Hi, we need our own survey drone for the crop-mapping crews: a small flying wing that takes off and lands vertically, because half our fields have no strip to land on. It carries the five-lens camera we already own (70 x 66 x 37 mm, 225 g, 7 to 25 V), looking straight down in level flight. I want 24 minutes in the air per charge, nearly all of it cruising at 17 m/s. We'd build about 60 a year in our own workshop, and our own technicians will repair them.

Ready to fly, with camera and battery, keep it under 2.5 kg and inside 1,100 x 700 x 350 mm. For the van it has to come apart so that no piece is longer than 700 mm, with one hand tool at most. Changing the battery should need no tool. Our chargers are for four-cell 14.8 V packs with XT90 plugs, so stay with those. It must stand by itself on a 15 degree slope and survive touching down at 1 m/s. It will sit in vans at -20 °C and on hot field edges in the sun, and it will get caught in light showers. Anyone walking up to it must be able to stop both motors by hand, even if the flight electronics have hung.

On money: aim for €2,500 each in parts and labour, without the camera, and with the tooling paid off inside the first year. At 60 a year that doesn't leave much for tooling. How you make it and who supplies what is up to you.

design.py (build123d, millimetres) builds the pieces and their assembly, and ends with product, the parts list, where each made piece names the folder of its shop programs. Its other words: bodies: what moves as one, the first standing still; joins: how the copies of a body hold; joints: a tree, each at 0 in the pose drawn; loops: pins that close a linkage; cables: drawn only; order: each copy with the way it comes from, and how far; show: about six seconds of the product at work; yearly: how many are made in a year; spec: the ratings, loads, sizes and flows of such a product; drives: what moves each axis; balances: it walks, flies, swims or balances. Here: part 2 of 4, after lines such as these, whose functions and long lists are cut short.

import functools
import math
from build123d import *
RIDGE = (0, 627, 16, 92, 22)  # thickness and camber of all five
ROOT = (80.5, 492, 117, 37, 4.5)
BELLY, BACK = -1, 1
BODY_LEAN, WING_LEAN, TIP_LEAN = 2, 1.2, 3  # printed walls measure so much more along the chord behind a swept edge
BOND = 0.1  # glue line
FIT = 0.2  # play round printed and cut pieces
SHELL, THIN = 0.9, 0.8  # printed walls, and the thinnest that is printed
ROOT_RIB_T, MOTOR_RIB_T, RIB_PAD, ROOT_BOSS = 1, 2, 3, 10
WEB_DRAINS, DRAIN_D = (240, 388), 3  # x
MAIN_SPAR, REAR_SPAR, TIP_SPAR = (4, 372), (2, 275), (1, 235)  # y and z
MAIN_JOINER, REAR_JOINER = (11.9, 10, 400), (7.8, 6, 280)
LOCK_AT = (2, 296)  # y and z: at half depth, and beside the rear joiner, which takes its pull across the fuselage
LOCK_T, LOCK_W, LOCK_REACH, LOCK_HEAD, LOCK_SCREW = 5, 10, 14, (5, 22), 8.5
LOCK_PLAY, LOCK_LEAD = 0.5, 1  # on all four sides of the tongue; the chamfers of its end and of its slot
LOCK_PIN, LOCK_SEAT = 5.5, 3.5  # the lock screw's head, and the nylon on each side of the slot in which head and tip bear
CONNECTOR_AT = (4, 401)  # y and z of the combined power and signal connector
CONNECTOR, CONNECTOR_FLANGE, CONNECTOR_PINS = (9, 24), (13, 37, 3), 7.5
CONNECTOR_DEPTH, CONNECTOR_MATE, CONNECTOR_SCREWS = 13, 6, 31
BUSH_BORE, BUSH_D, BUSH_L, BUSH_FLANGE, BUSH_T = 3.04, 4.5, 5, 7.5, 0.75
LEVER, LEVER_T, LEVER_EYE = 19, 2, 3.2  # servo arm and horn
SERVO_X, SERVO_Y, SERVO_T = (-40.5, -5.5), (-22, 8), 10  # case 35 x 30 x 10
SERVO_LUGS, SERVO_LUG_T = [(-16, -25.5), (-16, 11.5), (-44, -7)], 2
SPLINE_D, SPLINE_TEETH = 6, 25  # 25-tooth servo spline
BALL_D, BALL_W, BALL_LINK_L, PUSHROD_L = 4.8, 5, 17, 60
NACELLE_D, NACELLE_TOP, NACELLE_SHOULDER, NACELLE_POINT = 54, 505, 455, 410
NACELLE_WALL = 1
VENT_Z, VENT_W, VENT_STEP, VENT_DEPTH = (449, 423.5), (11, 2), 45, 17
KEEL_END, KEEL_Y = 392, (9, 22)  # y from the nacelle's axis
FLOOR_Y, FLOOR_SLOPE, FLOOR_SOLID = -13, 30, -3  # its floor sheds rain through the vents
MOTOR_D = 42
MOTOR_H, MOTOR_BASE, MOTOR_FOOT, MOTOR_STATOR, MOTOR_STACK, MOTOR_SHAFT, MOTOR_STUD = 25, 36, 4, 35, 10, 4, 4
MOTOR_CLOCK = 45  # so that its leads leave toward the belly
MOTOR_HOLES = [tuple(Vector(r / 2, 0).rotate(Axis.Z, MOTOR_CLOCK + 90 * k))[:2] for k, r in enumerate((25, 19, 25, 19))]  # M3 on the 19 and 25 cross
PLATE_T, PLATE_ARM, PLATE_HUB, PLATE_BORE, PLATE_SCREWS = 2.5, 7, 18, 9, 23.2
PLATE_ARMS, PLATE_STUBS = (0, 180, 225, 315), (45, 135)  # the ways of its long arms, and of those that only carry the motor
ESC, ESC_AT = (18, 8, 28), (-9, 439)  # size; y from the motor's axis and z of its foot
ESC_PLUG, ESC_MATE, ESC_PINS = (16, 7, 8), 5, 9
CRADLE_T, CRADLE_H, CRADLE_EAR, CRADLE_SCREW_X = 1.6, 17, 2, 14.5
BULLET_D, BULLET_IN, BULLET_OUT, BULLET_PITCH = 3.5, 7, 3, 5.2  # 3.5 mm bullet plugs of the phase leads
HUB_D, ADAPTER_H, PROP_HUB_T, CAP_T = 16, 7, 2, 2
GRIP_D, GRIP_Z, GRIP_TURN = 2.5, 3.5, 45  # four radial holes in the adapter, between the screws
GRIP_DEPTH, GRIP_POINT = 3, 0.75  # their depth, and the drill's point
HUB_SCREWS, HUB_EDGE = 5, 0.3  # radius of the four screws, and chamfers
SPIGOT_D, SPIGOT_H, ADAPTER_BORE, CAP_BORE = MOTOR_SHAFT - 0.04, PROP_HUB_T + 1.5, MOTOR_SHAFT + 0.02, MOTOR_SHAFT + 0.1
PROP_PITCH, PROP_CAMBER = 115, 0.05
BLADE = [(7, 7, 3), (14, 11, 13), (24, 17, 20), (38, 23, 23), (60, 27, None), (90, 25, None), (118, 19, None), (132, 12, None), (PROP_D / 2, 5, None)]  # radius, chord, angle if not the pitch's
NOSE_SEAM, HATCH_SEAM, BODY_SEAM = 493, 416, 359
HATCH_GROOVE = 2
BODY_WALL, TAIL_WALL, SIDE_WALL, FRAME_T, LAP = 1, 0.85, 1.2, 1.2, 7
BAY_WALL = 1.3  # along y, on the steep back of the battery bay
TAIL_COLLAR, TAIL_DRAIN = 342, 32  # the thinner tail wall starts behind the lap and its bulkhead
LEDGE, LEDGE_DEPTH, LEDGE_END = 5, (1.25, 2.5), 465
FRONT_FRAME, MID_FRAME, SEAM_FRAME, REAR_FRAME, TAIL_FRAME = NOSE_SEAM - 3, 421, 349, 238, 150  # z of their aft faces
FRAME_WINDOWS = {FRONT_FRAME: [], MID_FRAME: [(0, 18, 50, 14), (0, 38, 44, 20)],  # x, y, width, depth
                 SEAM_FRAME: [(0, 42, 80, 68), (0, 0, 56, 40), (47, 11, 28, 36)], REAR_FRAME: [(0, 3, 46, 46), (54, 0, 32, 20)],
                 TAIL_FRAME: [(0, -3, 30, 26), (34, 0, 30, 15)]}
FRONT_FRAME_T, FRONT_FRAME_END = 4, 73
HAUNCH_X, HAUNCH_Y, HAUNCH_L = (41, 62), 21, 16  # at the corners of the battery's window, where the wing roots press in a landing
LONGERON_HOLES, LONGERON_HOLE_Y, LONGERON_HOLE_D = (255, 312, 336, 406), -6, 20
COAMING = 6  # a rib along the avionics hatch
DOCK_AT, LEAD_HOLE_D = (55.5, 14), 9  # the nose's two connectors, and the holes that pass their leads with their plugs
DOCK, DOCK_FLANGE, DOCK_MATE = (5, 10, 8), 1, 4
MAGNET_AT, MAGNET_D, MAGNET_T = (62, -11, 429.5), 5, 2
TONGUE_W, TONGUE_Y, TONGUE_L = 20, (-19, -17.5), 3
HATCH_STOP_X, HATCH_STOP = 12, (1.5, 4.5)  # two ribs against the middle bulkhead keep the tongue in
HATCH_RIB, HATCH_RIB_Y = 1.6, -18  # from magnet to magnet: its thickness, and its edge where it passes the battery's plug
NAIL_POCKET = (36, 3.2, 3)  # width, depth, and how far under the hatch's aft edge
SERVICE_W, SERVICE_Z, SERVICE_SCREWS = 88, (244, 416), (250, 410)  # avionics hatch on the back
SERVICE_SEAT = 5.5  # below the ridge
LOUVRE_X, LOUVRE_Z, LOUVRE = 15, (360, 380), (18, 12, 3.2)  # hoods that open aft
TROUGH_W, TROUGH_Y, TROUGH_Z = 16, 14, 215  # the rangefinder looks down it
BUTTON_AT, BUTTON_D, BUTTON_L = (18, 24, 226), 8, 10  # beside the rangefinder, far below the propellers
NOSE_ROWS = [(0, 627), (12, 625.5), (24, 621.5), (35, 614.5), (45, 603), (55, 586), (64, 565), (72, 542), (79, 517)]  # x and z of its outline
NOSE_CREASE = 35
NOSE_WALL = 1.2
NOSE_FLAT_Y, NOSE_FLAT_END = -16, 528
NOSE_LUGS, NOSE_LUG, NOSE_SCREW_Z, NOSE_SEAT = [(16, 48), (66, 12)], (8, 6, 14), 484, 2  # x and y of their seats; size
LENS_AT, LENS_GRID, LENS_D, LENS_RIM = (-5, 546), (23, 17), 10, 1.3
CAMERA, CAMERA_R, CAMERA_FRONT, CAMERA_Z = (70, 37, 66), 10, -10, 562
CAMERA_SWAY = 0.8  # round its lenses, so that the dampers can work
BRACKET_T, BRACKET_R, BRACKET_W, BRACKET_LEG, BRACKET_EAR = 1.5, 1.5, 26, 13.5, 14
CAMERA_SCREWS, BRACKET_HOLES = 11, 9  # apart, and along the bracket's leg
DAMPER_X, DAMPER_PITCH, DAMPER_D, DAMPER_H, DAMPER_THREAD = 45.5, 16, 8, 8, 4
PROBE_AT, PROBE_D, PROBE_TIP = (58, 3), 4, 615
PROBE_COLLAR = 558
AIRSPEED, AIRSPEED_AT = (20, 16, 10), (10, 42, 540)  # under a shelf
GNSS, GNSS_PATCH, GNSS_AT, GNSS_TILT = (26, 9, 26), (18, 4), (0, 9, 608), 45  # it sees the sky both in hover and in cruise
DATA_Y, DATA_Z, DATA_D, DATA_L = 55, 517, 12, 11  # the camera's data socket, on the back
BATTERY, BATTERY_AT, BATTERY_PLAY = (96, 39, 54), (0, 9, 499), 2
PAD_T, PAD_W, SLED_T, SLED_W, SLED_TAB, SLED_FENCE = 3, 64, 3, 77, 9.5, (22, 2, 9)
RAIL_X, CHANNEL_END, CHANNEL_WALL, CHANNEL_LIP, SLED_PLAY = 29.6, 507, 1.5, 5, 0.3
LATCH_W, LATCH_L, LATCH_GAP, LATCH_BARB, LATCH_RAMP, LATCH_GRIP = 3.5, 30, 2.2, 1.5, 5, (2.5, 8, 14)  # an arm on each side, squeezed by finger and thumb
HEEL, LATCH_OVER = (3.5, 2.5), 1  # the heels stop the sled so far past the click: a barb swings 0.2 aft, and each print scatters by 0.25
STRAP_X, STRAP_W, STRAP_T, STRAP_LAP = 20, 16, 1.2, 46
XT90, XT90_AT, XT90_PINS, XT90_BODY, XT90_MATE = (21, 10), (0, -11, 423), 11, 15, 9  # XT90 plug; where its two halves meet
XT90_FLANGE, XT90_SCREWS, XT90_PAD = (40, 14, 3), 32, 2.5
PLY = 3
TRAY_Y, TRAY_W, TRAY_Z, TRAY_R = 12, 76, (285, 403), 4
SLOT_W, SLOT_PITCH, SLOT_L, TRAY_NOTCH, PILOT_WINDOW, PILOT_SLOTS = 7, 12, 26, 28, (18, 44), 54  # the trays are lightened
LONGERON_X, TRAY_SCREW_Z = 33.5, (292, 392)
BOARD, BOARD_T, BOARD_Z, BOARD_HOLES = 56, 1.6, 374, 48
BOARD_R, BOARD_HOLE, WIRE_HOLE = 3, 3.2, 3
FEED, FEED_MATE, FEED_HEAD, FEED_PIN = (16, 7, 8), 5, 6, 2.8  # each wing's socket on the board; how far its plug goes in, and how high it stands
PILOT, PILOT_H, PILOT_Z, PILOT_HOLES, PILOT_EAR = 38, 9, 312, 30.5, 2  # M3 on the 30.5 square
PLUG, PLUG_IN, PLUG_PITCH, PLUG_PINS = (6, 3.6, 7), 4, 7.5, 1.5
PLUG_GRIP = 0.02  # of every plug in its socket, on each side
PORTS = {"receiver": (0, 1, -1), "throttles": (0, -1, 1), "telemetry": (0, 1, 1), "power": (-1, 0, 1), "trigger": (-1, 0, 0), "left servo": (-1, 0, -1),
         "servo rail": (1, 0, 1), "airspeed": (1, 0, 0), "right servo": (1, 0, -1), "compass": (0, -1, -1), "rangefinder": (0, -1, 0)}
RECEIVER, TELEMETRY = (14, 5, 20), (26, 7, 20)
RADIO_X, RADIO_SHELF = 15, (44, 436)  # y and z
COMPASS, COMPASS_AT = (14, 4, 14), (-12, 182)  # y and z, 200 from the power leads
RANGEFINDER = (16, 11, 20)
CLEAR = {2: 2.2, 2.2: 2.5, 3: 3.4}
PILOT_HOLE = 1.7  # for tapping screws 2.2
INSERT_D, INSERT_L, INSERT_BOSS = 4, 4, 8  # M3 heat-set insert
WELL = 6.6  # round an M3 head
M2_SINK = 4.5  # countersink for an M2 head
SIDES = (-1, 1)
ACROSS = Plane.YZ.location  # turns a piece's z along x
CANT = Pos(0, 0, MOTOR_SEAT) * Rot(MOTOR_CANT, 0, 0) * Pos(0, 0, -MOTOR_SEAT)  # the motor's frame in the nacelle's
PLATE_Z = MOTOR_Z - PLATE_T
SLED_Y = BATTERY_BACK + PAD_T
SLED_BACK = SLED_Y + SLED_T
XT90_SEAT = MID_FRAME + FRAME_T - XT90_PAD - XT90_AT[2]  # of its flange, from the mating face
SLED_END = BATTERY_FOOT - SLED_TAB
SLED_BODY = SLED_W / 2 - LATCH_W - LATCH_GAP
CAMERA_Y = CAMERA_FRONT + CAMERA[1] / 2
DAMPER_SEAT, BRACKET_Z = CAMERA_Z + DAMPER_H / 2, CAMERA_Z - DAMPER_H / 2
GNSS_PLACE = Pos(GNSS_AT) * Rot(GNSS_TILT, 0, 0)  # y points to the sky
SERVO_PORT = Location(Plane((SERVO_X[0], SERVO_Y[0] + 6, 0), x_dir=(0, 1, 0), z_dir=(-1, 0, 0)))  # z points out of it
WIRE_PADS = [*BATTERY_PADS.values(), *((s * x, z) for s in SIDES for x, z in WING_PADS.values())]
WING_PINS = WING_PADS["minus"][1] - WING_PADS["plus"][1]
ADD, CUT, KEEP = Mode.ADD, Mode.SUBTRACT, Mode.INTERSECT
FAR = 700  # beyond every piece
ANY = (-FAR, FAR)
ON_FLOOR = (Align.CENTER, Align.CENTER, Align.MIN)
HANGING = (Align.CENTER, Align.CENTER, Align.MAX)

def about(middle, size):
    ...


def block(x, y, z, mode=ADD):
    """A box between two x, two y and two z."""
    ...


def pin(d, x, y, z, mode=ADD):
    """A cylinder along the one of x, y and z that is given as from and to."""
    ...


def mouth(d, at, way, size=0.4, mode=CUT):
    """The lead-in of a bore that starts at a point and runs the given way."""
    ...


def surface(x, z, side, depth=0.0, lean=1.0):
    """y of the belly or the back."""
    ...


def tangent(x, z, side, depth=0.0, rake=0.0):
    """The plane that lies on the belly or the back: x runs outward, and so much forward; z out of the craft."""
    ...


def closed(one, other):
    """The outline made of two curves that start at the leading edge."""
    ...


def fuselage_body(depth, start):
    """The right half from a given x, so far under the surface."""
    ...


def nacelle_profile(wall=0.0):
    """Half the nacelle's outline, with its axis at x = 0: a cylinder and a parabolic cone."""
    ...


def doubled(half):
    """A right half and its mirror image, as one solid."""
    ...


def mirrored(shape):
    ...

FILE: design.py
# ================================================================ Propeller drive
def make_nacelle():
    """Air and rain enter round the motor's bell, pass the controller and leave by the three vents. Its rim is square to the motor."""
    y, foot = ESC_AT
    floor = Pos(0, FLOOR_Y, VENT_Z[1]) * Rot(FLOOR_SLOPE, 0, 0)
    with BuildPart() as sump:
        with Locations(floor):
            Box(FAR, FAR, FAR, align=HANGING)
        block(ANY, (FLOOR_SOLID, FAR), ANY, CUT)
    with BuildPart() as seats:  # in the motor's frame
        with BuildSketch(Plane.XY.offset(PLATE_Z)), Locations(*[Rot(0, 0, turn) for turn in PLATE_ARMS]):
            with Locations((PLATE_SCREWS + PLATE_ARM, 0)):
                SlotCenterToCenter(2 * PLATE_ARM, PLATE_ARM - 2 * FIT)
        extrude(amount=-INSERT_L - 3)
        block(about(0, ESC_PLUG[0] + 2 * FRAME_T), about(y, ESC_PLUG[1] + 2 * FRAME_T), (foot - ESC_PLUG[2] - 4, foot - 1))
    with BuildPart() as bores:  # likewise
        with Locations(*[(x, v, PLATE_Z) for x, v in plate_holes()]):
            Cylinder(3 / 2, INSERT_L + 1, align=HANGING)
        block(about(0, ESC_PLUG[0] + 2 * BOND), about(y, ESC_PLUG[1] + 2 * BOND), (foot - ESC_PLUG[2], foot))
        block(about(0, ESC_PLUG[0] - 2), about(y, ESC_PLUG[1] - 2), (KEEL_END, foot))  # the plug's leads run on into the wing
        block(ANY, ANY, (NACELLE_TOP, FAR))
    with BuildPart() as room:
        revolve(Plane.XZ * nacelle_profile(NACELLE_WALL), Axis.Z)
        with Locations(floor):
            Box(FAR, FAR, FRAME_T, align=HANGING, mode=CUT)
        add([sump.part, CANT * seats.part], mode=CUT)
    with BuildPart() as nacelle:
        revolve(Plane.XZ * nacelle_profile(), Axis.Z)
        for s in SIDES:  # two cheeks grip the motor rib
            block((s * (MOTOR_RIB_T / 2 + BOND), s * (MOTOR_RIB_T / 2 + BOND + FRAME_T)), KEEL_Y, (KEEL_END, foot + 1))
        add([room.part, CANT * bores.part], mode=CUT)
        chamfer(nacelle.faces().filter_by(GeomType.PLANE).sort_by(Axis.Z)[-1].inner_wires()[0].edges(), 0.3)
        with BuildSketch(*[Plane.XZ.rotated((0, 0, turn)).offset(NACELLE_D / 2 + 1) for turn in (-VENT_STEP, 0, VENT_STEP)]) as vent:
            Polygon((-VENT_W[0] / 2, VENT_Z[0]), (-VENT_W[1] / 2, VENT_Z[1]), (VENT_W[1] / 2, VENT_Z[1]), (VENT_W[0] / 2, VENT_Z[0]), align=None)
            fillet(vent.vertices(), 0.8)
        extrude(amount=-VENT_DEPTH, mode=CUT)
    return nacelle.part


def plate_holes():
    return [tuple(Vector(PLATE_SCREWS, 0).rotate(Axis.Z, turn))[:2] for turn in PLATE_ARMS]


def plate_outline():
    with BuildSketch() as star:
        Circle(PLATE_HUB / 2)
        for turns, reach in ((PLATE_ARMS, NACELLE_D / 2 - NACELLE_WALL - 2 * FIT), (PLATE_STUBS, MOTOR_BASE / 2 - 2)):
            with Locations(*[Rot(0, 0, turn) * Pos((reach - PLATE_ARM / 2) / 2, 0) for turn in turns]):
                SlotCenterToCenter(reach - PLATE_ARM / 2, PLATE_ARM)
        fillet([v for v in star.vertices() if math.hypot(v.X, v.Y) < PLATE_HUB / 2 + 1 and v.Y], 0.8)
    return star.sketch


def make_motor_plate():
    with BuildPart() as plate:
        extrude(plate_outline(), amount=PLATE_T)
        Hole(PLATE_BORE / 2)
        with Locations(*MOTOR_HOLES):
            Hole(CLEAR[3] / 2)
        with Locations(*plate_holes()):
            Hole(CLEAR[2] / 2)
        with GridLocations(2 * CRADLE_SCREW_X, 0, 2, 1):
            Hole(2 / 2)
    return plate.part


def make_controller_cradle():
    """Hangs the controller under the motor plate: both are wired on the bench, and dock on the nacelle's plug as one"""
    belly, back = about(ESC_AT[0], ESC[1])
    top, inside, half = ESC_AT[1] + ESC[2], ESC[0] / 2 + BOND, PLATE_ARM / 2
    with BuildPart() as cradle:
        with BuildSketch(Plane.YZ.offset(inside)):
            Polygon((belly, top - CRADLE_H), (back + FRAME_T, top - CRADLE_H), (half, PLATE_Z - CRADLE_EAR), (half, PLATE_Z), (-half, PLATE_Z), (-half, PLATE_Z - CRADLE_EAR), (belly, top + FRAME_T), align=None)
        extrude(amount=CRADLE_T)
        block((0, inside), (back, back + FRAME_T), (top - CRADLE_H, top + FRAME_T))
        block((inside - FRAME_T, inside), (belly, back), (top, top + FRAME_T))  # takes the plug's push
        block((inside, CRADLE_SCREW_X + half), (-half, half), (PLATE_Z - CRADLE_EAR, PLATE_Z))
        pin(CLEAR[2], CRADLE_SCREW_X, 0, (top, PLATE_Z), CUT)
        mirror(about=Plane.YZ)
    return cradle.part


def make_propeller_adapter():
    """Its bore centres on the motor's shaft, and its spigot in the propeller and the cap. A pin in one of its radial holes holds the rotor while the screws are tightened."""
    with BuildPart() as adapter:
        Cylinder(HUB_D / 2, ADAPTER_H, align=ON_FLOOR)
        Cylinder(SPIGOT_D / 2, ADAPTER_H + SPIGOT_H, align=ON_FLOOR)
        chamfer(adapter.edges().filter_by(GeomType.CIRCLE).group_by(Axis.Z)[-1], HUB_EDGE)
        chamfer(adapter.edges().filter_by(GeomType.CIRCLE).group_by(SortBy.RADIUS)[-1], HUB_EDGE)
        Cylinder(ADAPTER_BORE / 2, MOTOR_STUD + 1, align=ON_FLOOR, mode=CUT)
        mouth(ADAPTER_BORE, (0, 0, 0), (0, 0, 1), HUB_EDGE)
        with PolarLocations(HUB_SCREWS, 4):
            Hole(CLEAR[2] / 2)
        with PolarLocations(HUB_D / 2, 4, GRIP_TURN), Locations(Pos(0, 0, GRIP_Z) * ACROSS):
            Hole(GRIP_D / 2, GRIP_DEPTH)
            with Locations((0, 0, -GRIP_DEPTH)):
                Cone(0, GRIP_D / 2, GRIP_POINT, align=HANGING, mode=CUT)
    return adapter.part


def make_propeller_cap():
    with BuildPart() as cap:
        Cylinder(HUB_D / 2, CAP_T, align=ON_FLOOR)
        chamfer(cap.edges().filter_by(GeomType.CIRCLE), HUB_EDGE)
        Hole(CAP_BORE / 2)
        mouth(CAP_BORE, (0, 0, 0), (0, 0, 1), HUB_EDGE)
        with Locations((0, 0, CAP_T)), PolarLocations(HUB_SCREWS, 4):
            CounterSinkHole(CLEAR[2] / 2, M2_SINK / 2, counter_sink_angle=90)
    return cap.part


# ================================================================ Fuselage
def service_seat(z):
    """y at which the avionics hatch is screwed down."""
    return round(surface(0, z, BACK) - SERVICE_SEAT)


def hatch_prism(side, grow):
    """The outline of the battery hatch on the belly or of the avionics hatch on the back."""
    with BuildPart() as prism:
        with BuildSketch(Plane.XZ.offset(-side * (1 - grow / 10))):
            if side == BELLY:
                with Locations((0, HATCH_SEAM + HATCH_GROOVE / 2 - grow)):
                    Rectangle(2 * (NOSE_ROWS[-1][0] + grow), RIDGE[3], align=(Align.CENTER, Align.MIN))
            else:
                with Locations((0, sum(SERVICE_Z) / 2)):
                    RectangleRounded(SERVICE_W + 2 * grow, SERVICE_Z[1] - SERVICE_Z[0] + 2 * grow, 8 + grow)
        extrude(amount=-side * RIDGE[3])
    return prism.part


@functools.cache
def fuselage_frames():
    """What stands inside the right half: five bulkheads, a longeron and the seats of what it carries"""
    side = ROOT[0]
    with BuildPart() as frames:
        for z, windows in FRAME_WINDOWS.items():
            with BuildSketch(Plane.XY.offset(z)):
                Rectangle(4 * side, 2 * RIDGE[3])
                for x, y, wide, deep in windows:
                    with Locations((x, y)):
                        RectangleRounded(wide, deep, 6, mode=CUT)
                if z == MID_FRAME:
                    with Locations(DOCK_AT):
                        Circle(LEAD_HOLE_D / 2, mode=CUT)
            extrude(amount=FRONT_FRAME_T if z == FRONT_FRAME else FRAME_T if z > REAR_FRAME else THIN)
        with BuildSketch(Plane.YZ.offset(LONGERON_X)):
            for z0, z1 in ((REAR_FRAME, BODY_SEAM - LAP - 1), (BODY_SEAM + 4, MID_FRAME)):
                with Locations((TRAY_Y, z0)):
                    Rectangle(RIDGE[3], z1 - z0, align=(Align.MAX, Align.MIN))
            with Locations(*[(LONGERON_HOLE_Y, z) for z in LONGERON_HOLES]):
                Circle(LONGERON_HOLE_D / 2, mode=CUT)
        extrude(amount=BODY_WALL / 2, both=True)
        x = SERVICE_W / 2 + FRAME_T
        with BuildSketch(Plane.YZ.offset(x)):
            ends = (REAR_FRAME + BOND, BODY_SEAM - LAP - 1)
            Polygon(*[(surface(x, z, BACK) - COAMING, z) for z in ends], *[(RIDGE[3], z) for z in ends[::-1]], align=None)
        extrude(amount=-2 * FRAME_T)
        for z in TRAY_SCREW_Z:
            pin(6, LONGERON_X, (TRAY_Y - 10, TRAY_Y), z)
        for at, joiner in ((MAIN_SPAR, MAIN_JOINER), (REAR_SPAR, REAR_JOINER)):
            pin(joiner[0] + 3.4, (side - ROOT_BOSS, side), *at)
        block((side - RIB_PAD, side), about(CONNECTOR_AT[0], CONNECTOR_FLANGE[0] + 1), about(CONNECTOR_AT[1], CONNECTOR_FLANGE[1] + 1))
        socket = (side - LOCK_REACH - LOCK_PLAY - FRAME_T, side)  # the lock's; a web ties it to both walls, and a bridge to the rear joiner's boss
        block(socket, about(LOCK_AT[0], LOCK_T + 2 * (LOCK_PLAY + LOCK_SEAT)), about(LOCK_AT[1], LOCK_W + 2 * (LOCK_PLAY + FRAME_T)))
        block(socket, ANY, about(LOCK_AT[1], FRAME_T))
        block(socket, about(LOCK_AT[0], 2 * FRAME_T), (REAR_SPAR[1], LOCK_AT[1]))
        pin(REAR_JOINER[0] + 3.4, socket, *REAR_SPAR)
        pin(WELL + 2 * FRAME_T, side - LOCK_SCREW, (LOCK_AT[0], FAR), LOCK_AT[1])
        for x, y in NOSE_LUGS:
            block(about(x, WELL + 2.4), (y, FAR), (NOSE_SCREW_Z - WELL / 2 - 1.2, NOSE_SEAM))
        block(HAUNCH_X, (HAUNCH_Y, FAR), (FRONT_FRAME - HAUNCH_L, NOSE_SEAM))
        block(about(RAIL_X, FRAME_T), (SLED_BACK, FAR), (MID_FRAME, NOSE_SEAM))  # the battery sled's rail
        block((RAIL_X, SLED_BODY), (SLED_BACK, FAR), (SLED_END + HEEL[0] + LATCH_OVER, SLED_END + 2 * HEEL[0] + LATCH_OVER))  # stops its heel
        wall = SLED_W / 2 + LATCH_BARB + 2 * FIT
        with BuildSketch(Plane.XZ.offset(-SLED_Y)):  # the catch for its latch stands on the middle bulkhead
            Polygon((wall, MID_FRAME), (wall + FRAME_T, MID_FRAME), (wall + FRAME_T, SLED_END), (SLED_W / 2 + FIT, SLED_END),
                    (SLED_W / 2 + FIT, SLED_END - LATCH_RAMP), (wall, SLED_END - 2 * LATCH_RAMP), align=None)
        extrude(amount=RIDGE[3], dir=(0, 1, 0))
        block(about(0, 2 * RAIL_X), (RADIO_SHELF[0], RADIO_SHELF[0] + BODY_WALL), about(RADIO_SHELF[1], TELEMETRY[2]))
        seat = (MID_FRAME + FRAME_T - XT90_PAD, MID_FRAME + FRAME_T / 2)
        block(about(0, XT90_FLANGE[0]), about(XT90_AT[1], XT90_FLANGE[1] + 2 * FRAME_T), seat)
        block(about(0, 2 * LONGERON_X), about(XT90_AT[1] + XT90_FLANGE[1] / 2 + FRAME_T, FRAME_T), (MID_FRAME - 5, seat[1]))  # takes the plug's push
        block(about(MAGNET_AT[0], MAGNET_D + 2.4), (MAGNET_AT[1], MAGNET_AT[1] + MAGNET_T + 1), (MID_FRAME, MAGNET_AT[2] + MAGNET_D / 2 + 1.2))
        block(about(COMPASS[0] / 2 - 2, BODY_WALL), (-FAR, COMPASS_AT[0]), about(COMPASS_AT[1], COMPASS[2]))
        block(about(0, COMPASS[0]), (COMPASS_AT[0] - BODY_WALL, COMPASS_AT[0]), about(COMPASS_AT[1], COMPASS[2]))
        for z, frame, way in zip(SERVICE_SCREWS, (REAR_FRAME, MID_FRAME + FRAME_T), (1, -1)):
            block(about(0, INSERT_BOSS), (service_seat(z) - 6, service_seat(z)), (z + way * INSERT_BOSS / 2, frame))
        block(about(0, TROUGH_W + 2 * THIN), (TROUGH_Y - THIN, FAR), (0, TROUGH_Z + FRAME_T))
    return frames.part


def lock_slot():
    """The tongue's slot with its mouth, and the screw's well. Head and tip are held along the span, and have the tongue's play along the fuselage"""
    (y, z), size = LOCK_AT, (LOCK_T + 2 * LOCK_PLAY, LOCK_W + 2 * LOCK_PLAY)
    x, seat = ROOT[0] - LOCK_SCREW, size[0] / 2 + LOCK_SEAT
    with BuildPart() as slot:
        block((ROOT[0] - LOCK_REACH - LOCK_PLAY, ROOT[0]), about(y, size[0]), about(z, size[1]))
        with BuildSketch(Plane.YZ.offset(ROOT[0])), Locations(LOCK_AT):
            Rectangle(size[0] + 2 * LOCK_LEAD, size[1] + 2 * LOCK_LEAD)
        extrude(amount=-LOCK_LEAD, taper=45)
        for d, depth in ((LOCK_PIN, seat), (3, -seat - 1)):
            with BuildSketch(Plane.ZX.offset(y)), Locations((z, x)):
                SlotOverall(d + 2 * LOCK_PLAY, d + 2 * FIT)
            extrude(amount=depth)
        pin(WELL, x, (y + seat, RIDGE[3]), z)
        mouth(LOCK_PIN, (x, y + seat, z), (0, -1, 0), (WELL - LOCK_PIN) / 2, ADD)
    return slot.part


@functools.cache
def fuselage_openings():
    """Bores, pockets and windows of the right half"""
    side = ROOT[0]
    with BuildPart() as cuts:
        for at, joiner in ((MAIN_SPAR, MAIN_JOINER), (REAR_SPAR, REAR_JOINER)):
            pin(joiner[0] + 2 * BOND, (LONGERON_X - 1, side), *at)
            mouth(joiner[0] + 2 * BOND, (side, *at), (-1, 0, 0), mode=ADD)
        with BuildSketch(Plane.YZ.offset(side)), Locations(CONNECTOR_AT):
            RectangleRounded(CONNECTOR[0] + 2 * BOND, CONNECTOR[1] + 2 * BOND, 2)
        extrude(amount=RIB_PAD + 1, both=True)
        for z in about(CONNECTOR_AT[1], CONNECTOR_SCREWS):
            pin(CLEAR[2], (side - RIB_PAD - 1, side), CONNECTOR_AT[0], z)
            mouth(CLEAR[2], (side, CONNECTOR_AT[0], z), (-1, 0, 0), (M2_SINK - CLEAR[2]) / 2, ADD)
        add(lock_slot())
        for x, y in NOSE_LUGS:
            pin(CLEAR[3], x, (y - 1, y + NOSE_SEAT), NOSE_SCREW_Z)
            pin(WELL, x, (y + NOSE_SEAT, RIDGE[3]), NOSE_SCREW_Z)
        for x, y in NOSE_LUGS:
            block(about(x, NOSE_LUG[0] + 2 * FIT), (y - NOSE_LUG[1] - FIT, y), (FRONT_FRAME - 1, NOSE_SEAM + 1))
        window = BATTERY[0] + 2 * BATTERY_PLAY  # for the battery: it is open to the belly, and its sides have a lead-in
        with BuildSketch(Plane.XY.offset(FRONT_FRAME - HAUNCH_L - FIT)), Locations((0, SLED_Y - SLED_PLAY - CHANNEL_WALL)):
            RectangleRounded(window, RIDGE[3], 4, align=(Align.CENTER, Align.MAX))
        extrude(amount=HAUNCH_L + FRONT_FRAME_T)
        with BuildSketch(Plane.XZ.offset(FIT - HAUNCH_Y)), Locations((window / 2, FRONT_FRAME)):
            RegularPolygon(1, 4)
        extrude(amount=RIDGE[3])
        through = (FRONT_FRAME - FIT, NOSE_SEAM + 1)
        block(about(0, SLED_W + 2 * FIT), (0, SLED_BACK), through)
        block(about(0, 2 * RAIL_X - FRAME_T), (0, SLED_BACK + 2 * STRAP_T + 4 * FIT), through)
        add(Pos(*DOCK_AT, NOSE_SEAM) * Rot(180, 0, 0) * dock(BOND))
        block(about(0, XT90[0] + 2 * FIT), about(XT90_AT[1], XT90[1] + 2 * FIT), about(MID_FRAME, 2 * XT90_PAD))
        pin(CLEAR[3], XT90_SCREWS / 2, XT90_AT[1], about(MID_FRAME, 2 * XT90_PAD))
        pin(DRAIN_D, 0, (0, RIDGE[3]), TAIL_DRAIN)
        for z in TRAY_SCREW_Z:
            pin(PILOT_HOLE, LONGERON_X, (TRAY_Y - 7.5, TRAY_Y), z)
        pin(MAGNET_D + BOND, MAGNET_AT[0], (MAGNET_AT[1], MAGNET_AT[1] + MAGNET_T), MAGNET_AT[2])
        block((FRONT_FRAME_END, NOSE_ROWS[-1][0] + 2 * FIT), (-RIDGE[3], -FIT), (FRONT_FRAME - 1, NOSE_SEAM + 1))  # the hatch's corners swing past
        for z in SERVICE_SCREWS:
            pin(INSERT_BOSS + 1.6, 0, (service_seat(z), RIDGE[3]), z)
            pin(INSERT_D, 0, (service_seat(z) - INSERT_L - 1, service_seat(z)), z)
        block(about(0, TROUGH_W), (TROUGH_Y, RIDGE[3]), (0, TROUGH_Z))
        block(about(0, RANGEFINDER[0] - 3), (TROUGH_Y + 2, TROUGH_Y + RANGEFINDER[1] - 1), about(TROUGH_Z, 4))
    return cuts.part


@functools.cache
def hatch_seat(side):
    """The recess for the right half of a hatch, and the ledge under its rim."""
    with BuildPart() as recess:
        add(hatch_prism(side, FIT))
        if side == BELLY:
            block((0, NOSE_ROWS[-1][0] + FIT), (-RIDGE[3], -5), about(HATCH_SEAM, HATCH_GROOVE))
        block((-FAR, -1), ANY, ANY, CUT)
        add(fuselage_body(LEDGE_DEPTH[0], -2), mode=CUT)
    with BuildPart() as ledge:
        add(hatch_prism(side, 3 - side))
        if side == BELLY:
            block((-FAR, NOSE_ROWS[-1][0] - LEDGE), ANY, (MID_FRAME + FRAME_T, FAR), CUT)
            block(ANY, ANY, (LEDGE_END, FAR), CUT)
        else:
            add(hatch_prism(BACK, -LEDGE), mode=CUT)
        block((-FAR, -1), ANY, ANY, CUT)
        add(fuselage_body(LEDGE_DEPTH[1], -2), mode=CUT)
    return recess.part, ledge.part


def nail_pocket(wall):
    """Under the middle of the battery hatch's aft edge"""
    wide, deep, under = NAIL_POCKET
    with BuildPart() as pocket:
        block((-1, wide / 2 + wall), (-RIDGE[3], 0), (HATCH_SEAM - HATCH_GROOVE / 2 - wall, HATCH_SEAM + HATCH_GROOVE / 2 + under + wall))
        add(fuselage_body(deep + wall, -2), mode=CUT)
    return pocket.part


def bay_lining():
    """What the steep back of the battery bay has more than the other walls"""
    with BuildPart() as lining:
        block((-1, ROOT[0]), (0, RIDGE[3]), (MID_FRAME + FRAME_T / 2, FRONT_FRAME + 1))
        add(fuselage_body(BAY_WALL, -2), mode=CUT)
    return lining.part


def fuselage_half(heights, hatches):
    recesses, ledges = zip(*[hatch_seat(side) for side in hatches])
    if BELLY in hatches:
        recesses, ledges = (*recesses, nail_pocket(0)), (*ledges, nail_pocket(FRAME_T), bay_lining())
    with BuildPart() as room:
        add(fuselage_body(BODY_WALL, 0))
        block(ANY, ANY, (max(heights[0] - 1, TAIL_COLLAR), heights[1] + 1), KEEP)
        if heights[0] < TAIL_COLLAR:
            with BuildPart():
                add(fuselage_body(TAIL_WALL, 0))
                block(ANY, ANY, (0, TAIL_COLLAR), KEEP)
        add(fuselage_frames(), mode=CUT)
        add(ledges, mode=CUT)
    with BuildPart() as shell:
        add(fuselage_body(0, 0))
        block(ANY, ANY, heights, KEEP)
        add(fuselage_openings(), mode=CUT)
        add(recesses, mode=CUT)
        add(room.part, mode=CUT)
    return shell.part

def lap_outline(heights, depth):
    """The right half of the fuselage's cross-section, so far under the surface at all of these heights."""
    half = ROOT[0] - SIDE_WALL + BODY_WALL - depth
    belly, back = ([(x, side * min(side * surface(x, z, side, depth, BODY_LEAN) for z in heights)) for x in (0, half / 2, half)] for side in SIDES)
    return belly + back[::-1]


def make_centre_body():
    aft = (BODY_SEAM, BODY_SEAM - LAP)
    with BuildPart() as lap:  # bonded into the tail body
        for heights, depth in ((aft, BODY_WALL + FIT), ((BODY_SEAM, BODY_SEAM + 3), BODY_WALL / 2)):
            with BuildSketch(Plane.XY.offset(BODY_SEAM)):
                Polygon(*lap_outline(heights, depth), align=None)
                Polygon(*lap_outline(aft, 2 * BODY_WALL + 2 * FIT), align=None, mode=CUT)
            extrude(amount=heights[1] - BODY_SEAM)
        block(about(0, SERVICE_W + 5), (0, FAR), ANY, CUT)
    edge, run = SLED_W / 2 + FIT, (FRONT_FRAME, CHANNEL_END)
    with BuildPart() as channel:  # holds the sled's edge on three sides
        block((edge - CHANNEL_LIP, edge + CHANNEL_WALL), (SLED_Y - SLED_PLAY - CHANNEL_WALL, SLED_BACK), run)
        block((RAIL_X - FRAME_T / 2, edge + CHANNEL_WALL), (SLED_BACK, SLED_BACK + CHANNEL_WALL), run)
        block((0, edge), (SLED_Y - SLED_PLAY, SLED_BACK), ANY, CUT)
    with BuildPart() as half:
        add(fuselage_half((BODY_SEAM, NOSE_SEAM), SIDES))
        add([lap.part, channel.part])
    return doubled(half.part)


def make_tail_body():
    x, y, z = BUTTON_AT
    with BuildPart() as seat:  # for the arming button, on the right side only
        pin(BUTTON_D + 6, x, (y - 3, RIDGE[3]), z)
        add(fuselage_body(TAIL_WALL / 2, 0), mode=KEEP)
    with BuildPart() as tail:
        add(doubled(fuselage_half((0, BODY_SEAM), [BACK])))
        add(seat.part)
        pin(BUTTON_D + 2 * BOND, x, (y - 4, y + 1), z, CUT)
        pin(BUTTON_D + 3, x, (y, RIDGE[3]), z, CUT)
    return tail.part


def make_battery_hatch():
    """The belly's first band. Its tongue hooks under the nose's rim; its aft edge swings down behind two stops onto two pairs of magnets."""
    stop, tip = MID_FRAME + FRAME_T + FIT, surface(HATCH_STOP_X, MID_FRAME, BELLY) + HATCH_STOP[1]
    with BuildPart() as room:
        add(fuselage_body(BODY_WALL, 0))
        pin(MAGNET_D + 2.4, MAGNET_AT[0], (-FAR, MAGNET_AT[1] - BOND), MAGNET_AT[2], CUT)
        block(about(0, TONGUE_W), (-FAR, TONGUE_Y[1]), (NOSE_SEAM - 2 * TONGUE_L, NOSE_SEAM), CUT)
        with BuildSketch(Plane.YZ.offset(HATCH_STOP_X)):
            Polygon((-RIDGE[3], stop), (tip - 1, stop), (tip, stop + 1), (tip, MAGNET_AT[2]), (-RIDGE[3], MAGNET_AT[2]), align=None)
        extrude(amount=HATCH_STOP[0] / 2, both=True, mode=CUT)
        with BuildSketch(Plane.XY.offset(MAGNET_AT[2])):
            Polygon((-1, -RIDGE[3]), (MAGNET_AT[0], -RIDGE[3]), (MAGNET_AT[0], MAGNET_AT[1] - BOND), (HATCH_STOP_X, HATCH_RIB_Y), (-1, HATCH_RIB_Y), align=None)
        extrude(amount=HATCH_RIB / 2, both=True, mode=CUT)
    with BuildPart() as tongue:
        block((0, TONGUE_W / 2), TONGUE_Y, (NOSE_SEAM - 1, NOSE_SEAM + TONGUE_L))
        chamfer(tongue.edges().group_by(Axis.Z)[-1].sort_by(Axis.Y)[0], 0.6)
    with BuildPart() as half:
        add(fuselage_body(0, 0))
        add(hatch_prism(BELLY, 0), mode=KEEP)
        block(ANY, ANY, (NOSE_SEAM - BOND, FAR), CUT)
        block(ANY, (-HATCH_GROOVE, FAR), ANY, CUT)  # blunts its front corners
        add(room.part, mode=CUT)
        add(tongue.part)
        pin(MAGNET_D + BOND, MAGNET_AT[0], (MAGNET_AT[1] - BOND - MAGNET_T, 0), MAGNET_AT[2], CUT)
    return doubled(half.part)


def louvre(hollow):
    """A hood that opens aft, or the passage under it"""
    wide, long, high = LOUVRE
    with BuildPart() as hood:
        with BuildSketch(Plane.YZ):
            if hollow:
                Polygon((3 - long, -2), (-3, -2), (-3, FIT), (1, FIT), (1, high - SHELL + FIT), (3 - long, 0), align=None)
            else:
                Polygon((-long, -0.5), (0, -0.5), (0, high), (-long, FIT), align=None)
        extrude(amount=wide / 2 - hollow * BODY_WALL, both=True)
    return [tangent(LOUVRE_X, z, BACK).location * hood.part for z in LOUVRE_Z]


def make_avionics_hatch():
    with BuildPart() as room:
        add(fuselage_body(BODY_WALL, 0))
        for z in SERVICE_SCREWS:
            pin(INSERT_BOSS + 1, 0, (service_seat(z), FAR), z, CUT)
    with BuildPart() as half:
        add(fuselage_body(0, 0))
        add(hatch_prism(BACK, 0), mode=KEEP)
        add(room.part, mode=CUT)
        add(louvre(hollow=False))
        add(louvre(hollow=True), mode=CUT)
        for z in SERVICE_SCREWS:
            pin(CLEAR[3], 0, ANY, z, CUT)
            pin(WELL, 0, (service_seat(z) + NOSE_SEAT, FAR), z, CUT)
    return doubled(half.part)


# ================================================================ Nose and camera
def nose_body(wall=0.0):
    """Lofted across the span, with a ridge, two creases and a flat for the lenses. Its rim is the fuselage's."""
    def section(x, top):
        full = min(x / NOSE_CREASE, 1)
        at, top, rim = x * (1 - 1.2 * wall / NOSE_ROWS[-1][0]), top - wall, NOSE_SEAM - wall
        sides = []
        for side in (BACK, BELLY):
            y = surface(x, NOSE_SEAM, side) - side * wall
            rise, swell = (0.45 + 0.3 * full, 0.87 + 0.13 * full) if side == BELLY else (0.5 + 0.1 * full, 0.93 + 0.04 * full)
            sides.append([Vector(at, 0, top), Vector(at, rise * y, top), Vector(at, swell * y, top - (0.4 - 0.12 * full) * (top - rim)), Vector(at, y, rim)])
        return closed(*sides)

    with BuildPart() as nose:
        add(Solid.make_loft([section(*row) for row in NOSE_ROWS if row[0] <= NOSE_CREASE]))
        add(Solid.make_loft([section(*row) for row in NOSE_ROWS if row[0] >= NOSE_CREASE]))
        mirror(about=Plane.YZ)
        with BuildSketch(Plane.YZ):
            y, z = NOSE_FLAT_Y + wall, NOSE_FLAT_END - wall / 2
            foot = surface(0, NOSE_SEAM, BELLY) + wall - BOND  # a ramp runs from the flat out to the ridge
            Polygon((y, z), (y, FAR), (foot, FAR), (foot, NOSE_SEAM), align=None)
        extrude(amount=ROOT[0], both=True, mode=CUT)
    return nose.part


def clover(grow):
    """The outline round the five lenses."""
    r = LENS_D / 2 + LENS_RIM
    with BuildSketch() as window:
        with Locations(LENS_AT):
            with GridLocations(*LENS_GRID, 2, 2):
                Circle(r)
            Rectangle(LENS_GRID[0] + r, LENS_GRID[1] - 2)
        hollows = [v for v in window.vertices() if abs(abs(v.Y - LENS_AT[1]) - (LENS_GRID[1] - 2) / 2) < 0.01]
        fillet(hollows, 4)
        fillet([v for v in window.vertices() if abs(abs(v.X - LENS_AT[0]) - (LENS_GRID[0] + r) / 2) < 0.01], 4)
        if grow:
            offset(amount=grow)
    return window.sketch


def make_nose():
    """The camera's pod; four lugs pass through the front bulkhead and are screwed from the back, and two plugs dock as it goes on."""
    with BuildPart() as bosses:
        pin(PROBE_D + 3, *PROBE_AT, (PROBE_COLLAR, FAR))
        pin(DATA_D + 7, 0, (DATA_Y - 3, FAR), DATA_Z)
        block(about(0, TONGUE_W + 4), (-FAR, TONGUE_Y[0] - FIT), (0, NOSE_SEAM + TONGUE_L + 1))
        block(ANY, (AIRSPEED_AT[1], AIRSPEED_AT[1] + BODY_WALL), about(AIRSPEED_AT[2], AIRSPEED[1]))
        for s in SIDES:
            for y in about(CAMERA_Y, DAMPER_PITCH):
                pin(INSERT_BOSS, s * DAMPER_X, y, (DAMPER_SEAT, DAMPER_SEAT + INSERT_L + 3))
            block(about(s * DAMPER_X, 2), ANY, (DAMPER_SEAT + CAMERA_SWAY, DAMPER_SEAT + 10))
            block((s * (DOCK_AT[0] - DOCK[0] / 2 - 2), s * NOSE_LUGS[1][0]), about(DOCK_AT[1], DOCK[1] + 4), (0, NOSE_SEAM + 4))
            for x, y in NOSE_LUGS:
                block(about(s * x, NOSE_LUG[0]), (y - NOSE_LUG[1], FAR), (0, NOSE_SEAM + 5))
            with Locations(GNSS_PLACE):
                block((s * (GNSS_PATCH[0] / 2 + 1), s * (GNSS[0] / 2 - 1)), (GNSS[1] - GNSS_PATCH[1], NOSE_CREASE), about(0, GNSS_PATCH[0]))
    with BuildPart() as room:
        add(nose_body(NOSE_WALL))
        add(bosses.part, mode=CUT)
    with BuildPart() as holes:
        with BuildSketch(Plane.XZ.offset(-CAMERA_FRONT)):
            add(clover(CAMERA_SWAY))
        extrude(amount=RIDGE[3])
        pin(PROBE_D + 2 * BOND, *PROBE_AT, (PROBE_COLLAR, FAR))
        pin(DATA_D + 2 * BOND, 0, (DATA_Y - 4, DATA_Y), DATA_Z)
        pin(DATA_D + 5, 0, (DATA_Y, RIDGE[3]), DATA_Z)
        for s in SIDES:
            add(Pos(s * DOCK_AT[0], DOCK_AT[1], NOSE_SEAM) * dock(BOND))
            for y in about(CAMERA_Y, DAMPER_PITCH):
                pin(INSERT_D, s * DAMPER_X, y, (DAMPER_SEAT, DAMPER_SEAT + INSERT_L + 1.5))
    with BuildPart() as lugs:
        for s in SIDES:
            for x, y in NOSE_LUGS:
                with BuildSketch(Plane.XZ.offset(-y)) as lug, Locations((s * x, NOSE_SEAM)):
                    Rectangle(NOSE_LUG[0], NOSE_LUG[2], align=(Align.CENTER, Align.MAX))
                    chamfer(lug.vertices().group_by(Axis.Y)[0], 1)
                extrude(amount=NOSE_LUG[1])
                pin(INSERT_D, s * x, (y - NOSE_LUG[1], y), NOSE_SCREW_Z, CUT)
    with BuildPart() as nose:
        add(nose_body())
        add(room.part, mode=CUT)
        add(holes.part, mode=CUT)
        add(lugs.part)
    return nose.part


def bracket_ear():
    """The bracket's flat ear, up to where its bend starts."""
    with BuildSketch() as ear:
        with Locations((0, -BRACKET_R)):
            Rectangle(BRACKET_W, BRACKET_EAR - BRACKET_R, align=(Align.CENTER, Align.MAX))
        fillet(ear.vertices().group_by(Axis.Y)[0], 4)
        with Locations((0, CAMERA[0] / 2 + BRACKET_T - DAMPER_X)), GridLocations(DAMPER_PITCH, 0, 2, 1):
            Circle(CLEAR[3] / 2, mode=CUT)
    return ear.sketch


def bracket_leg():
    """Its leg on the camera's side, from where the bend ends."""
    start = BRACKET_T + BRACKET_R
    with BuildSketch() as leg:
        Rectangle(BRACKET_W, BRACKET_LEG - start, align=(Align.CENTER, Align.MIN))
        fillet(leg.vertices().group_by(Axis.Y)[-1], 3)
        with Locations((0, BRACKET_HOLES - start)), GridLocations(CAMERA_SCREWS, 0, 2, 1):
            Circle(CLEAR[3] / 2, mode=CUT)
    return leg.sketch


def make_camera_bracket():
    start = BRACKET_T + BRACKET_R
    with BuildPart() as bracket:
        extrude(bracket_ear(), amount=BRACKET_T)
        with BuildSketch(Plane.YZ), Locations((-BRACKET_R, start)):
            Circle(start)
            Circle(BRACKET_R, mode=CUT)
            Rectangle(start, start, align=(Align.MIN, Align.MAX), mode=KEEP)
        extrude(amount=BRACKET_W / 2, both=True)
        extrude(Plane.XZ * Pos(0, start) * bracket_leg(), amount=-BRACKET_T)
    return bracket.part


# ================================================================ Sled, tray and board
def make_battery_sled():
    """The battery is strapped to it against a fence, outside the craft. Two heels stop it, and two latches click behind it. y runs to the nose from the battery's middle."""
    foot, end, edge = -BATTERY[2] / 2, SLED_END - BATTERY_AT[2], SLED_W / 2
    with BuildPart() as sled:
        with BuildSketch():
            Polygon((0, end), (edge + LATCH_BARB, end), (edge + LATCH_BARB, end + 1), (edge, end + 1 + LATCH_RAMP), (edge, -foot - 2), (edge - 1, -foot), (0, -foot), align=None)
            with Locations((SLED_BODY + LATCH_GAP / 2, end)):
                SlotOverall(2 * LATCH_L, LATCH_GAP, rotation=90, mode=CUT)
            with Locations((STRAP_X, foot)):
                Rectangle(STRAP_W + 1, STRAP_T + 1, align=(Align.CENTER, Align.MAX), mode=CUT)
            with GridLocations(SLOT_PITCH, 0, 5, 1):
                SlotOverall(SLOT_L + SLOT_PITCH, SLOT_W, rotation=90, mode=CUT)
        extrude(amount=SLED_T)
        chamfer(sled.edges().filter_by(Axis.X).group_by(Axis.Y)[-1], 0.6)
        block((edge - LATCH_GRIP[0], edge), (end, end + LATCH_GRIP[1]), (-LATCH_GRIP[2], 0))
        block((RAIL_X + FRAME_T / 2 + 2 * FIT, SLED_BODY), (end, end + HEEL[0]), (SLED_T, SLED_T + HEEL[1]))
        block((0, SLED_FENCE[0] / 2), (foot - SLED_FENCE[1], foot), (-SLED_FENCE[2], 0))
        mirror(about=Plane.YZ)
    return sled.part


def make_battery_pad():
    """Grips the cells, and keeps the straps tight."""
    with BuildPart() as pad:
        with BuildSketch():
            RectangleRounded(PAD_W, BATTERY[2] - 2, TRAY_R)
        extrude(amount=PAD_T)
    return pad.part


def avionics_tray_outline():
    """x across, y along the fuselage from the power board's middle."""
    with BuildSketch() as tray:
        with Locations((0, sum(TRAY_Z) / 2 - BOARD_Z)):
            RectangleRounded(TRAY_W, TRAY_Z[1] - TRAY_Z[0], TRAY_R)
        with Locations((0, TRAY_Z[1] - BOARD_Z)):
            RectangleRounded(TRAY_NOTCH, TRAY_NOTCH, TRAY_R, mode=CUT)  # the battery's leads rise here
        with GridLocations(BOARD_HOLES, BOARD_HOLES, 2, 2):
            Circle(CLEAR[3] / 2, mode=CUT)
        with Locations((0, -SLOT_PITCH / 2)), GridLocations(SLOT_PITCH, 0, 5, 1):
            SlotOverall(SLOT_L, SLOT_W, rotation=90, mode=CUT)
        with Locations((0, PILOT_Z - BOARD_Z)):
            RectangleRounded(*PILOT_WINDOW, TRAY_R, mode=CUT)
            with GridLocations(PILOT_HOLES, PILOT_HOLES, 2, 2):
                Circle(CLEAR[3] / 2, mode=CUT)
            with GridLocations(PILOT_SLOTS, 0, 2, 1):
                SlotOverall(SLOT_L, SLOT_W, rotation=90, mode=CUT)
        with Locations(*[(s * LONGERON_X, z - BOARD_Z) for s in SIDES for z in TRAY_SCREW_Z]):
            Circle(CLEAR[2.2] / 2, mode=CUT)
    return tray.sketch


def make_avionics_tray():
    with BuildPart() as tray:
        extrude(avionics_tray_outline(), amount=PLY)
    return tray.part


def make_power_board():
    """Measures the battery's current, feeds both wings, and makes 6 V for the servos and 5 V for the avionics; the camera has a fuse of its own."""
    with BuildPart() as board:
        with BuildSketch():
            RectangleRounded(BOARD, BOARD, BOARD_R)
            with GridLocations(BOARD_HOLES, BOARD_HOLES, 2, 2):
                Circle(BOARD_HOLE / 2, mode=CUT)
            with Locations(*[(-x, z) for x, z in WIRE_PADS]):
                Circle(WIRE_HOLE / 2, mode=CUT)
        extrude(amount=BOARD_T)
    return board.part


# ================================================================ Bought units
def make_motor_base():
    with BuildPart() as base:
        with BuildSketch():
            Circle(MOTOR_BASE / 2)
            with PolarLocations(MOTOR_BASE / 2, 4, MOTOR_CLOCK + 45):
                Circle(MOTOR_BASE * 0.22, mode=CUT)  # open between the four arms
        extrude(amount=MOTOR_FOOT)
        Cylinder(MOTOR_STATOR * 0.2, MOTOR_H - 4.5, align=ON_FLOOR)  # the tube holds two ball bearings
        with Locations(*MOTOR_HOLES):
            Hole(3 / 2)
        Hole(MOTOR_STATOR * 0.1 + 0.05)
    return base.part


def make_motor_windings():
    with BuildPart() as stator:
        with Locations((0, 0, MOTOR_H / 2)):
            Cylinder(MOTOR_STATOR / 2, MOTOR_STACK)
            Cylinder(MOTOR_STATOR / 2 - 1, MOTOR_H - 2 * MOTOR_FOOT - 1)
            Cylinder(MOTOR_STATOR * 0.2, MOTOR_H, mode=CUT)
            with PolarLocations(MOTOR_STATOR * 0.42, 12):
                Box(MOTOR_STATOR * 0.3, MOTOR_STATOR * 0.04, MOTOR_H, mode=CUT)  # between 12 coils
    return stator.part


def make_motor_bell():
    with BuildPart() as bell:
        with BuildSketch(Plane.XY.offset(MOTOR_FOOT + 0.5)):
            Circle(MOTOR_D / 2)
            Circle(MOTOR_STATOR / 2 + 0.25, mode=CUT)  # steel ring with 14 magnets
        extrude(amount=MOTOR_H - MOTOR_FOOT - 1)
        with BuildSketch(Plane.XY.offset(MOTOR_H - 2)):
            Circle(MOTOR_D / 2)
            with PolarLocations((HUB_D + MOTOR_STATOR) / 4 + 0.3, 6, 30):
                RectangleRounded(8, 8, 2, mode=CUT)  # air windows between six spokes
        extrude(amount=1.5)
        chamfer(bell.edges().group_by(Axis.Z)[-1].sort_by(SortBy.LENGTH)[-1], 0.5)
        pin(HUB_D, 0, 0, (MOTOR_H - 4, MOTOR_H))
        pin(MOTOR_STATOR * 0.2, 0, 0, (0.5, MOTOR_H - 4))
        pin(MOTOR_SHAFT, 0, 0, (MOTOR_H, MOTOR_H + MOTOR_STUD))
        chamfer(bell.edges().group_by(Axis.Z)[-1], 0.4)
        with Locations((0, 0, MOTOR_H)), PolarLocations(HUB_SCREWS, 4):
            Cylinder(2 / 2, 3.7, align=HANGING, mode=CUT)
    return bell.part


@functools.cache
def make_right_propeller():
    """Turns clockwise as seen from ahead. From a radius of 60 out, the leading edges lie in one plane, just under the top of the cap."""
    def section(r, chord, angle):
        angle = angle or math.degrees(math.atan(PROP_PITCH / (2 * math.pi * r)))
        thick = max(0.6, 1.9 - r / 80)
        place = Pos(r, -0.4 * chord, PROP_HUB_T / 2 + min(r / 20, 3) - 0.3) * Rot(-angle, 0, 0)
        mean = ((0, 0), (0, 0), (0.45, PROP_CAMBER * 9 / 4), (1, 0))  # control points of the camber line
        sides = [[(place * Pos(0, chord * s, chord * c + thick * t)).position for (s, c), t in zip(mean, side)] for side in ((0, 0.8, 1.1, 0.1), (0, -0.6, -0.1, -0.1))]
        return closed(*sides)

    with BuildPart() as propeller:
        add(Solid.make_loft([section(*row) for row in BLADE]))
        add(propeller.part.rotate(Axis.Z, 180))
        pin(HUB_D + 2 * FIT, 0, 0, (-ADAPTER_H, ADAPTER_H), CUT)
        pin(HUB_D + 3 * FIT, 0, 0, (0, PROP_HUB_T))
        Hole(MOTOR_SHAFT / 2 + 0.02)
        with PolarLocations(HUB_SCREWS, 4):
            Hole(CLEAR[2] / 2)
    return propeller.part


def make_left_propeller():
    return mirrored(make_right_propeller())


def module(size, r=1.0):
    """A cased electronic unit, centred on its origin."""
    with BuildPart() as case:
        Box(*size)
        fillet(case.edges().filter_by(Axis.Y), r)
    return case.part


def keyed(wide, deep, grow=0.0):
    """The outline that the two halves of a connector share: two corners are cut off."""
    with BuildSketch() as key:
        Rectangle(wide - 2.4 + 2 * grow, deep - 2.4 + 2 * grow)
        chamfer(key.vertices().group_by(Axis.Y)[-1], min(wide, deep) / 6)
    return key.sketch


def make_motor_controller():
    with BuildPart() as controller:
        Box(*ESC, align=ON_FLOOR)
        fillet(controller.edges().filter_by(Axis.Z), 1)
        with Locations((0, 0, ESC[2])), GridLocations(BULLET_PITCH, 0, 3, 1):
            Hole(BULLET_D / 2 - PLUG_GRIP, BULLET_IN)
        extrude(keyed(*ESC_PLUG[:2], FIT), amount=ESC_MATE + 0.5, mode=CUT)
    return controller.part


def make_controller_plug():
    with BuildPart() as plug:
        Box(*ESC_PLUG, align=HANGING)
        extrude(keyed(*ESC_PLUG[:2]), amount=ESC_MATE)
        chamfer(plug.edges().group_by(Axis.Z)[-1], 0.6)
    return plug.part


def make_feed_socket():
    """It stands on the power board, on two solder pins."""
    with BuildPart() as socket:
        Box(*FEED, align=ON_FLOOR)
        extrude(Plane.XY.offset(FEED[2]) * keyed(*FEED[:2], -PLUG_GRIP), amount=-FEED_MATE - 0.5, mode=CUT)
        for x in about(0, WING_PINS):
            pin(FEED_PIN, x, 0, (-BOARD_T - 1, 0))
    return socket.part


def make_feed_plug():
    """Its two leads leave sideways."""
    with BuildPart() as plug:
        Box(*FEED[:2], FEED_HEAD, align=ON_FLOOR)
        extrude(keyed(*FEED[:2]), amount=-FEED_MATE)
        chamfer(plug.edges().group_by(Axis.Z)[0], 0.6)
    return plug.part


def make_bullet_plug():
    with BuildPart() as plug:
        Cylinder(BULLET_D / 2, BULLET_IN - 0.5, align=HANGING)
        chamfer(plug.edges().sort_by(Axis.Z)[0], 0.6)
        Cylinder(BULLET_D / 2 + 0.5, BULLET_OUT, align=ON_FLOOR)  # sleeved
    return plug.part


def spline_outline():
    with BuildSketch() as teeth:
        turns = [math.pi * k / SPLINE_TEETH for k in range(2 * SPLINE_TEETH)]
        Polygon(*[((SPLINE_D / 2 - 0.3 * (k % 2)) * math.sin(t), (SPLINE_D / 2 - 0.3 * (k % 2)) * -math.cos(t)) for k, t in enumerate(turns)], align=None, rotation=90)
    return teeth.sketch


def make_servo_case():
    """A thin wing servo that lies flat; x is its output's axis."""
    with BuildPart() as case:
        block(SERVO_X, SERVO_Y, about(0, SERVO_T))
        fillet(case.edges().filter_by(Axis.X), 1)
        middle = (sum(SERVO_X) / 2, sum(SERVO_Y) / 2)
        with BuildSketch():
            for x, y in SERVO_LUGS:
                SlotCenterPoint(((x + middle[0]) / 2, y) if x < SERVO_X[0] else (x, (y + middle[1]) / 2), (x, y), 6)
            with Locations(*SERVO_LUGS):
                Circle(CLEAR[2.2] / 2, mode=CUT)
        extrude(amount=SERVO_LUG_T / 2, both=True)
        pin(SPLINE_D + BOND, (SERVO_X[1] - 8, 0), 0, 0, CUT)
        extrude(SERVO_PORT * plug_outline(PLUG_GRIP), amount=-PLUG_IN, mode=CUT)
    return case.part


def make_servo_output():
    with BuildPart() as shaft:
        pin(SPLINE_D, (SERVO_X[1] - 7.9, SERVO_X[1] + 0.5), 0, 0)
        extrude(Plane.YZ.offset(SERVO_X[1] + 0.5) * spline_outline(), amount=-SERVO_X[1] - 0.5 - LEVER_T / 2)
        pin(3, (-7, 0), 0, 0, CUT)
    return shaft.part


def make_servo_arm():
    with BuildPart() as arm:
        with BuildSketch(Plane.YZ):
            Circle(4.5)
            Polygon((-4.4, 0), (4.4, 0), (2.9, LEVER), (-2.9, LEVER), align=None)
            with Locations((0, LEVER)):
                Circle(3)
        extrude(amount=LEVER_T / 2, both=True)
        pin(9, (SERVO_X[1] + 1, 0), 0, 0)
        extrude(Plane.YZ.offset(-LEVER_T / 2) * spline_outline(), amount=SERVO_X[1], mode=CUT)
        pin(3.2, ANY, 0, 0, CUT)
        pin(2, ANY, 0, LEVER, CUT)
    return arm.part


def make_link_ball():
    with BuildPart() as ball:
        Sphere(BALL_D / 2)
        Cylinder(1.7, BALL_W)
        Hole(2.1 / 2)
    return ball.part


def make_link_socket():
    """The eye lies round z, the shank runs along x."""
    with BuildPart() as socket:
        Cylinder(4, 3)
        block((0, 8), about(0, 3.6), about(0, 2.6))
        pin(4.4, (6, BALL_LINK_L), 0, 0)
        Sphere(BALL_D / 2 + 0.01, mode=CUT)
        pin(2, (BALL_LINK_L - 9, BALL_LINK_L), 0, 0, CUT)
    return socket.part


def tube(outside, bore, length, point=0.0, funnel=0.0):
    """Its ends may be chamfered outside, and the one at z = 0 in the bore."""
    with BuildPart() as length_of_stock:
        Cylinder(outside / 2, length, align=ON_FLOOR)
        if point:
            chamfer(length_of_stock.edges().filter_by(GeomType.CIRCLE), point)
        if bore:
            Hole(bore / 2)
        if funnel:
            mouth(bore, (0, 0, 0), (0, 0, 1), funnel)
    return length_of_stock.part


def make_bush():
    with BuildPart() as bush:
        Cylinder(BUSH_D / 2, BUSH_L - BUSH_T, align=HANGING)
        chamfer(bush.edges().sort_by(Axis.Z)[0], 0.3)
        Cylinder(BUSH_FLANGE / 2, BUSH_T, align=ON_FLOOR)
        Hole(BUSH_BORE / 2)
        chamfer(bush.edges().filter_by(GeomType.CIRCLE).group_by(SortBy.RADIUS)[0], 0.25)
    return bush.part


def connector():
    """z points from the mating face to the solder cups; the flange lies behind the wall."""
    with BuildPart() as half:
        with BuildSketch():
            RectangleRounded(*CONNECTOR, 2)
        extrude(amount=CONNECTOR_DEPTH - 3)
        with BuildSketch(Plane.XY.offset(RIB_PAD)):
            RectangleRounded(*CONNECTOR_FLANGE[:2], 2)
            with GridLocations(0, CONNECTOR_SCREWS, 1, 2):
                Circle(2 / 2, mode=CUT)
        extrude(amount=CONNECTOR_FLANGE[2])
        for s in SIDES:
            pin(4.2, 0, s * CONNECTOR_PINS, (1, CONNECTOR_DEPTH))
        block(about(0, 7), about(0, 7), (1, CONNECTOR_DEPTH))
    return half.part


def make_wing_plug():
    with BuildPart() as plug:
        add(connector())
        extrude(keyed(*CONNECTOR), amount=-CONNECTOR_MATE)
        chamfer(plug.edges().group_by(Axis.Z)[0], 0.5)
    return plug.part


def make_wing_socket():
    with BuildPart() as socket:
        add(connector())
        extrude(keyed(*CONNECTOR, FIT), amount=CONNECTOR_MATE + 0.5, mode=CUT)
    return socket.part


def dock(grow=0.0):
    """The body of either half of a nose connector, with its flange at the mating face."""
    with BuildPart() as half:
        Box(DOCK[0] + 2 * grow, DOCK[1] + 2 * grow, DOCK[2], align=ON_FLOOR)
        Box(DOCK[0] + 2 * (DOCK_FLANGE + grow), DOCK[1] + 2 * (DOCK_FLANGE + grow), DOCK_FLANGE, align=ON_FLOOR)
    return half.part


def make_nose_plug():
    with BuildPart() as plug:
        add(dock())
        extrude(keyed(*DOCK[:2]), amount=-DOCK_MATE)
        chamfer(plug.edges().group_by(Axis.Z)[0], 0.3)
    return plug.part


def make_nose_socket():
    with BuildPart() as socket:
        add(dock())
        extrude(keyed(*DOCK[:2], FIT), amount=DOCK_MATE + 0.5, mode=CUT)
    return socket.part


def make_data_socket():
    """USB-C, under its cap."""
    with BuildPart() as socket:
        pin(DATA_D, 0, 0, (-DATA_L, 0))
        pin(DATA_D + 3, 0, 0, (0, 4))
        chamfer(socket.edges().sort_by(Axis.Z)[-1], 0.8)
        block(about(0, 2), about(0, DATA_D - 2), (4, 7))
    return socket.part


def xt90_outline(inset):
    """As on every XT90, minus lies at the bevelled end and plus at the square one."""
    with BuildSketch() as key:
        Rectangle(XT90[0] - 2 * inset, XT90[1] - 2 * inset)
        chamfer(key.vertices().group_by(Axis.X)[0], 3 - inset / 2)
    return key.sketch


def make_battery_socket():
    with BuildPart() as socket:
        extrude(xt90_outline(0), amount=-XT90_BODY)
        with BuildSketch(Plane.XY.offset(XT90_SEAT)):
            RectangleRounded(*XT90_FLANGE[:2], 3)
            with GridLocations(XT90_SCREWS, 0, 2, 1):
                Circle(3 / 2, mode=CUT)
        extrude(amount=-XT90_FLANGE[2])
        extrude(xt90_outline(1 + PLUG_GRIP), amount=-XT90_MATE - FIT, mode=CUT)
        for x in about(0, XT90_PINS):
            pin(5.5, x, 0, (-XT90_BODY - 5, -XT90_BODY))
    return socket.part


def make_battery_plug():
    with BuildPart() as plug:
        extrude(xt90_outline(0), amount=XT90_BODY)
        extrude(xt90_outline(1), amount=-XT90_MATE)
    return plug.part


def make_battery():
    with BuildPart() as pack:
        Box(*BATTERY)
        fillet(pack.edges(), 2.5)
    return pack.part


def make_strap():
    """Hook-and-loop webbing round the battery, its pad and its sled; its ends overlap behind the sled."""
    deep = BATTERY[1] + PAD_T + SLED_T
    with BuildPart() as strap:
        with BuildSketch(Plane.YZ), Locations(((deep - BATTERY[1]) / 2, 0)):
            RectangleRounded(deep + 2 * STRAP_T, BATTERY[2] + 2 * STRAP_T, STRAP_T + FIT)
            RectangleRounded(deep, BATTERY[2], FIT, mode=CUT)
            with Locations((deep / 2 + STRAP_T, 0)):
                Rectangle(2 * STRAP_T, STRAP_LAP)
        extrude(amount=STRAP_W / 2, both=True)
    return strap.part


def port(name):
    """A socket's place on the autopilot, with z pointing out of it."""
    x, z, step = PORTS[name]
    along = Vector(abs(z), 0, abs(x))
    return Location(Plane(Vector(x, 0, z) * PILOT / 2 + along * step * PLUG_PITCH + Vector(0, PILOT_H / 2, 0), x_dir=(z, 0, -x), z_dir=(x, 0, z)))


def plug_outline(inset=0.0):
    with BuildSketch() as key:
        Rectangle(PLUG[0] - 2 * inset, PLUG[1] - 2 * inset)
        chamfer(key.vertices().group_by(Axis.Y)[-1], 0.8)
    return key.sketch


def make_signal_plug():
    with BuildPart() as plug:
        extrude(Pos(0, 0, -PLUG_IN) * plug_outline(), amount=PLUG[2])
    return plug.part
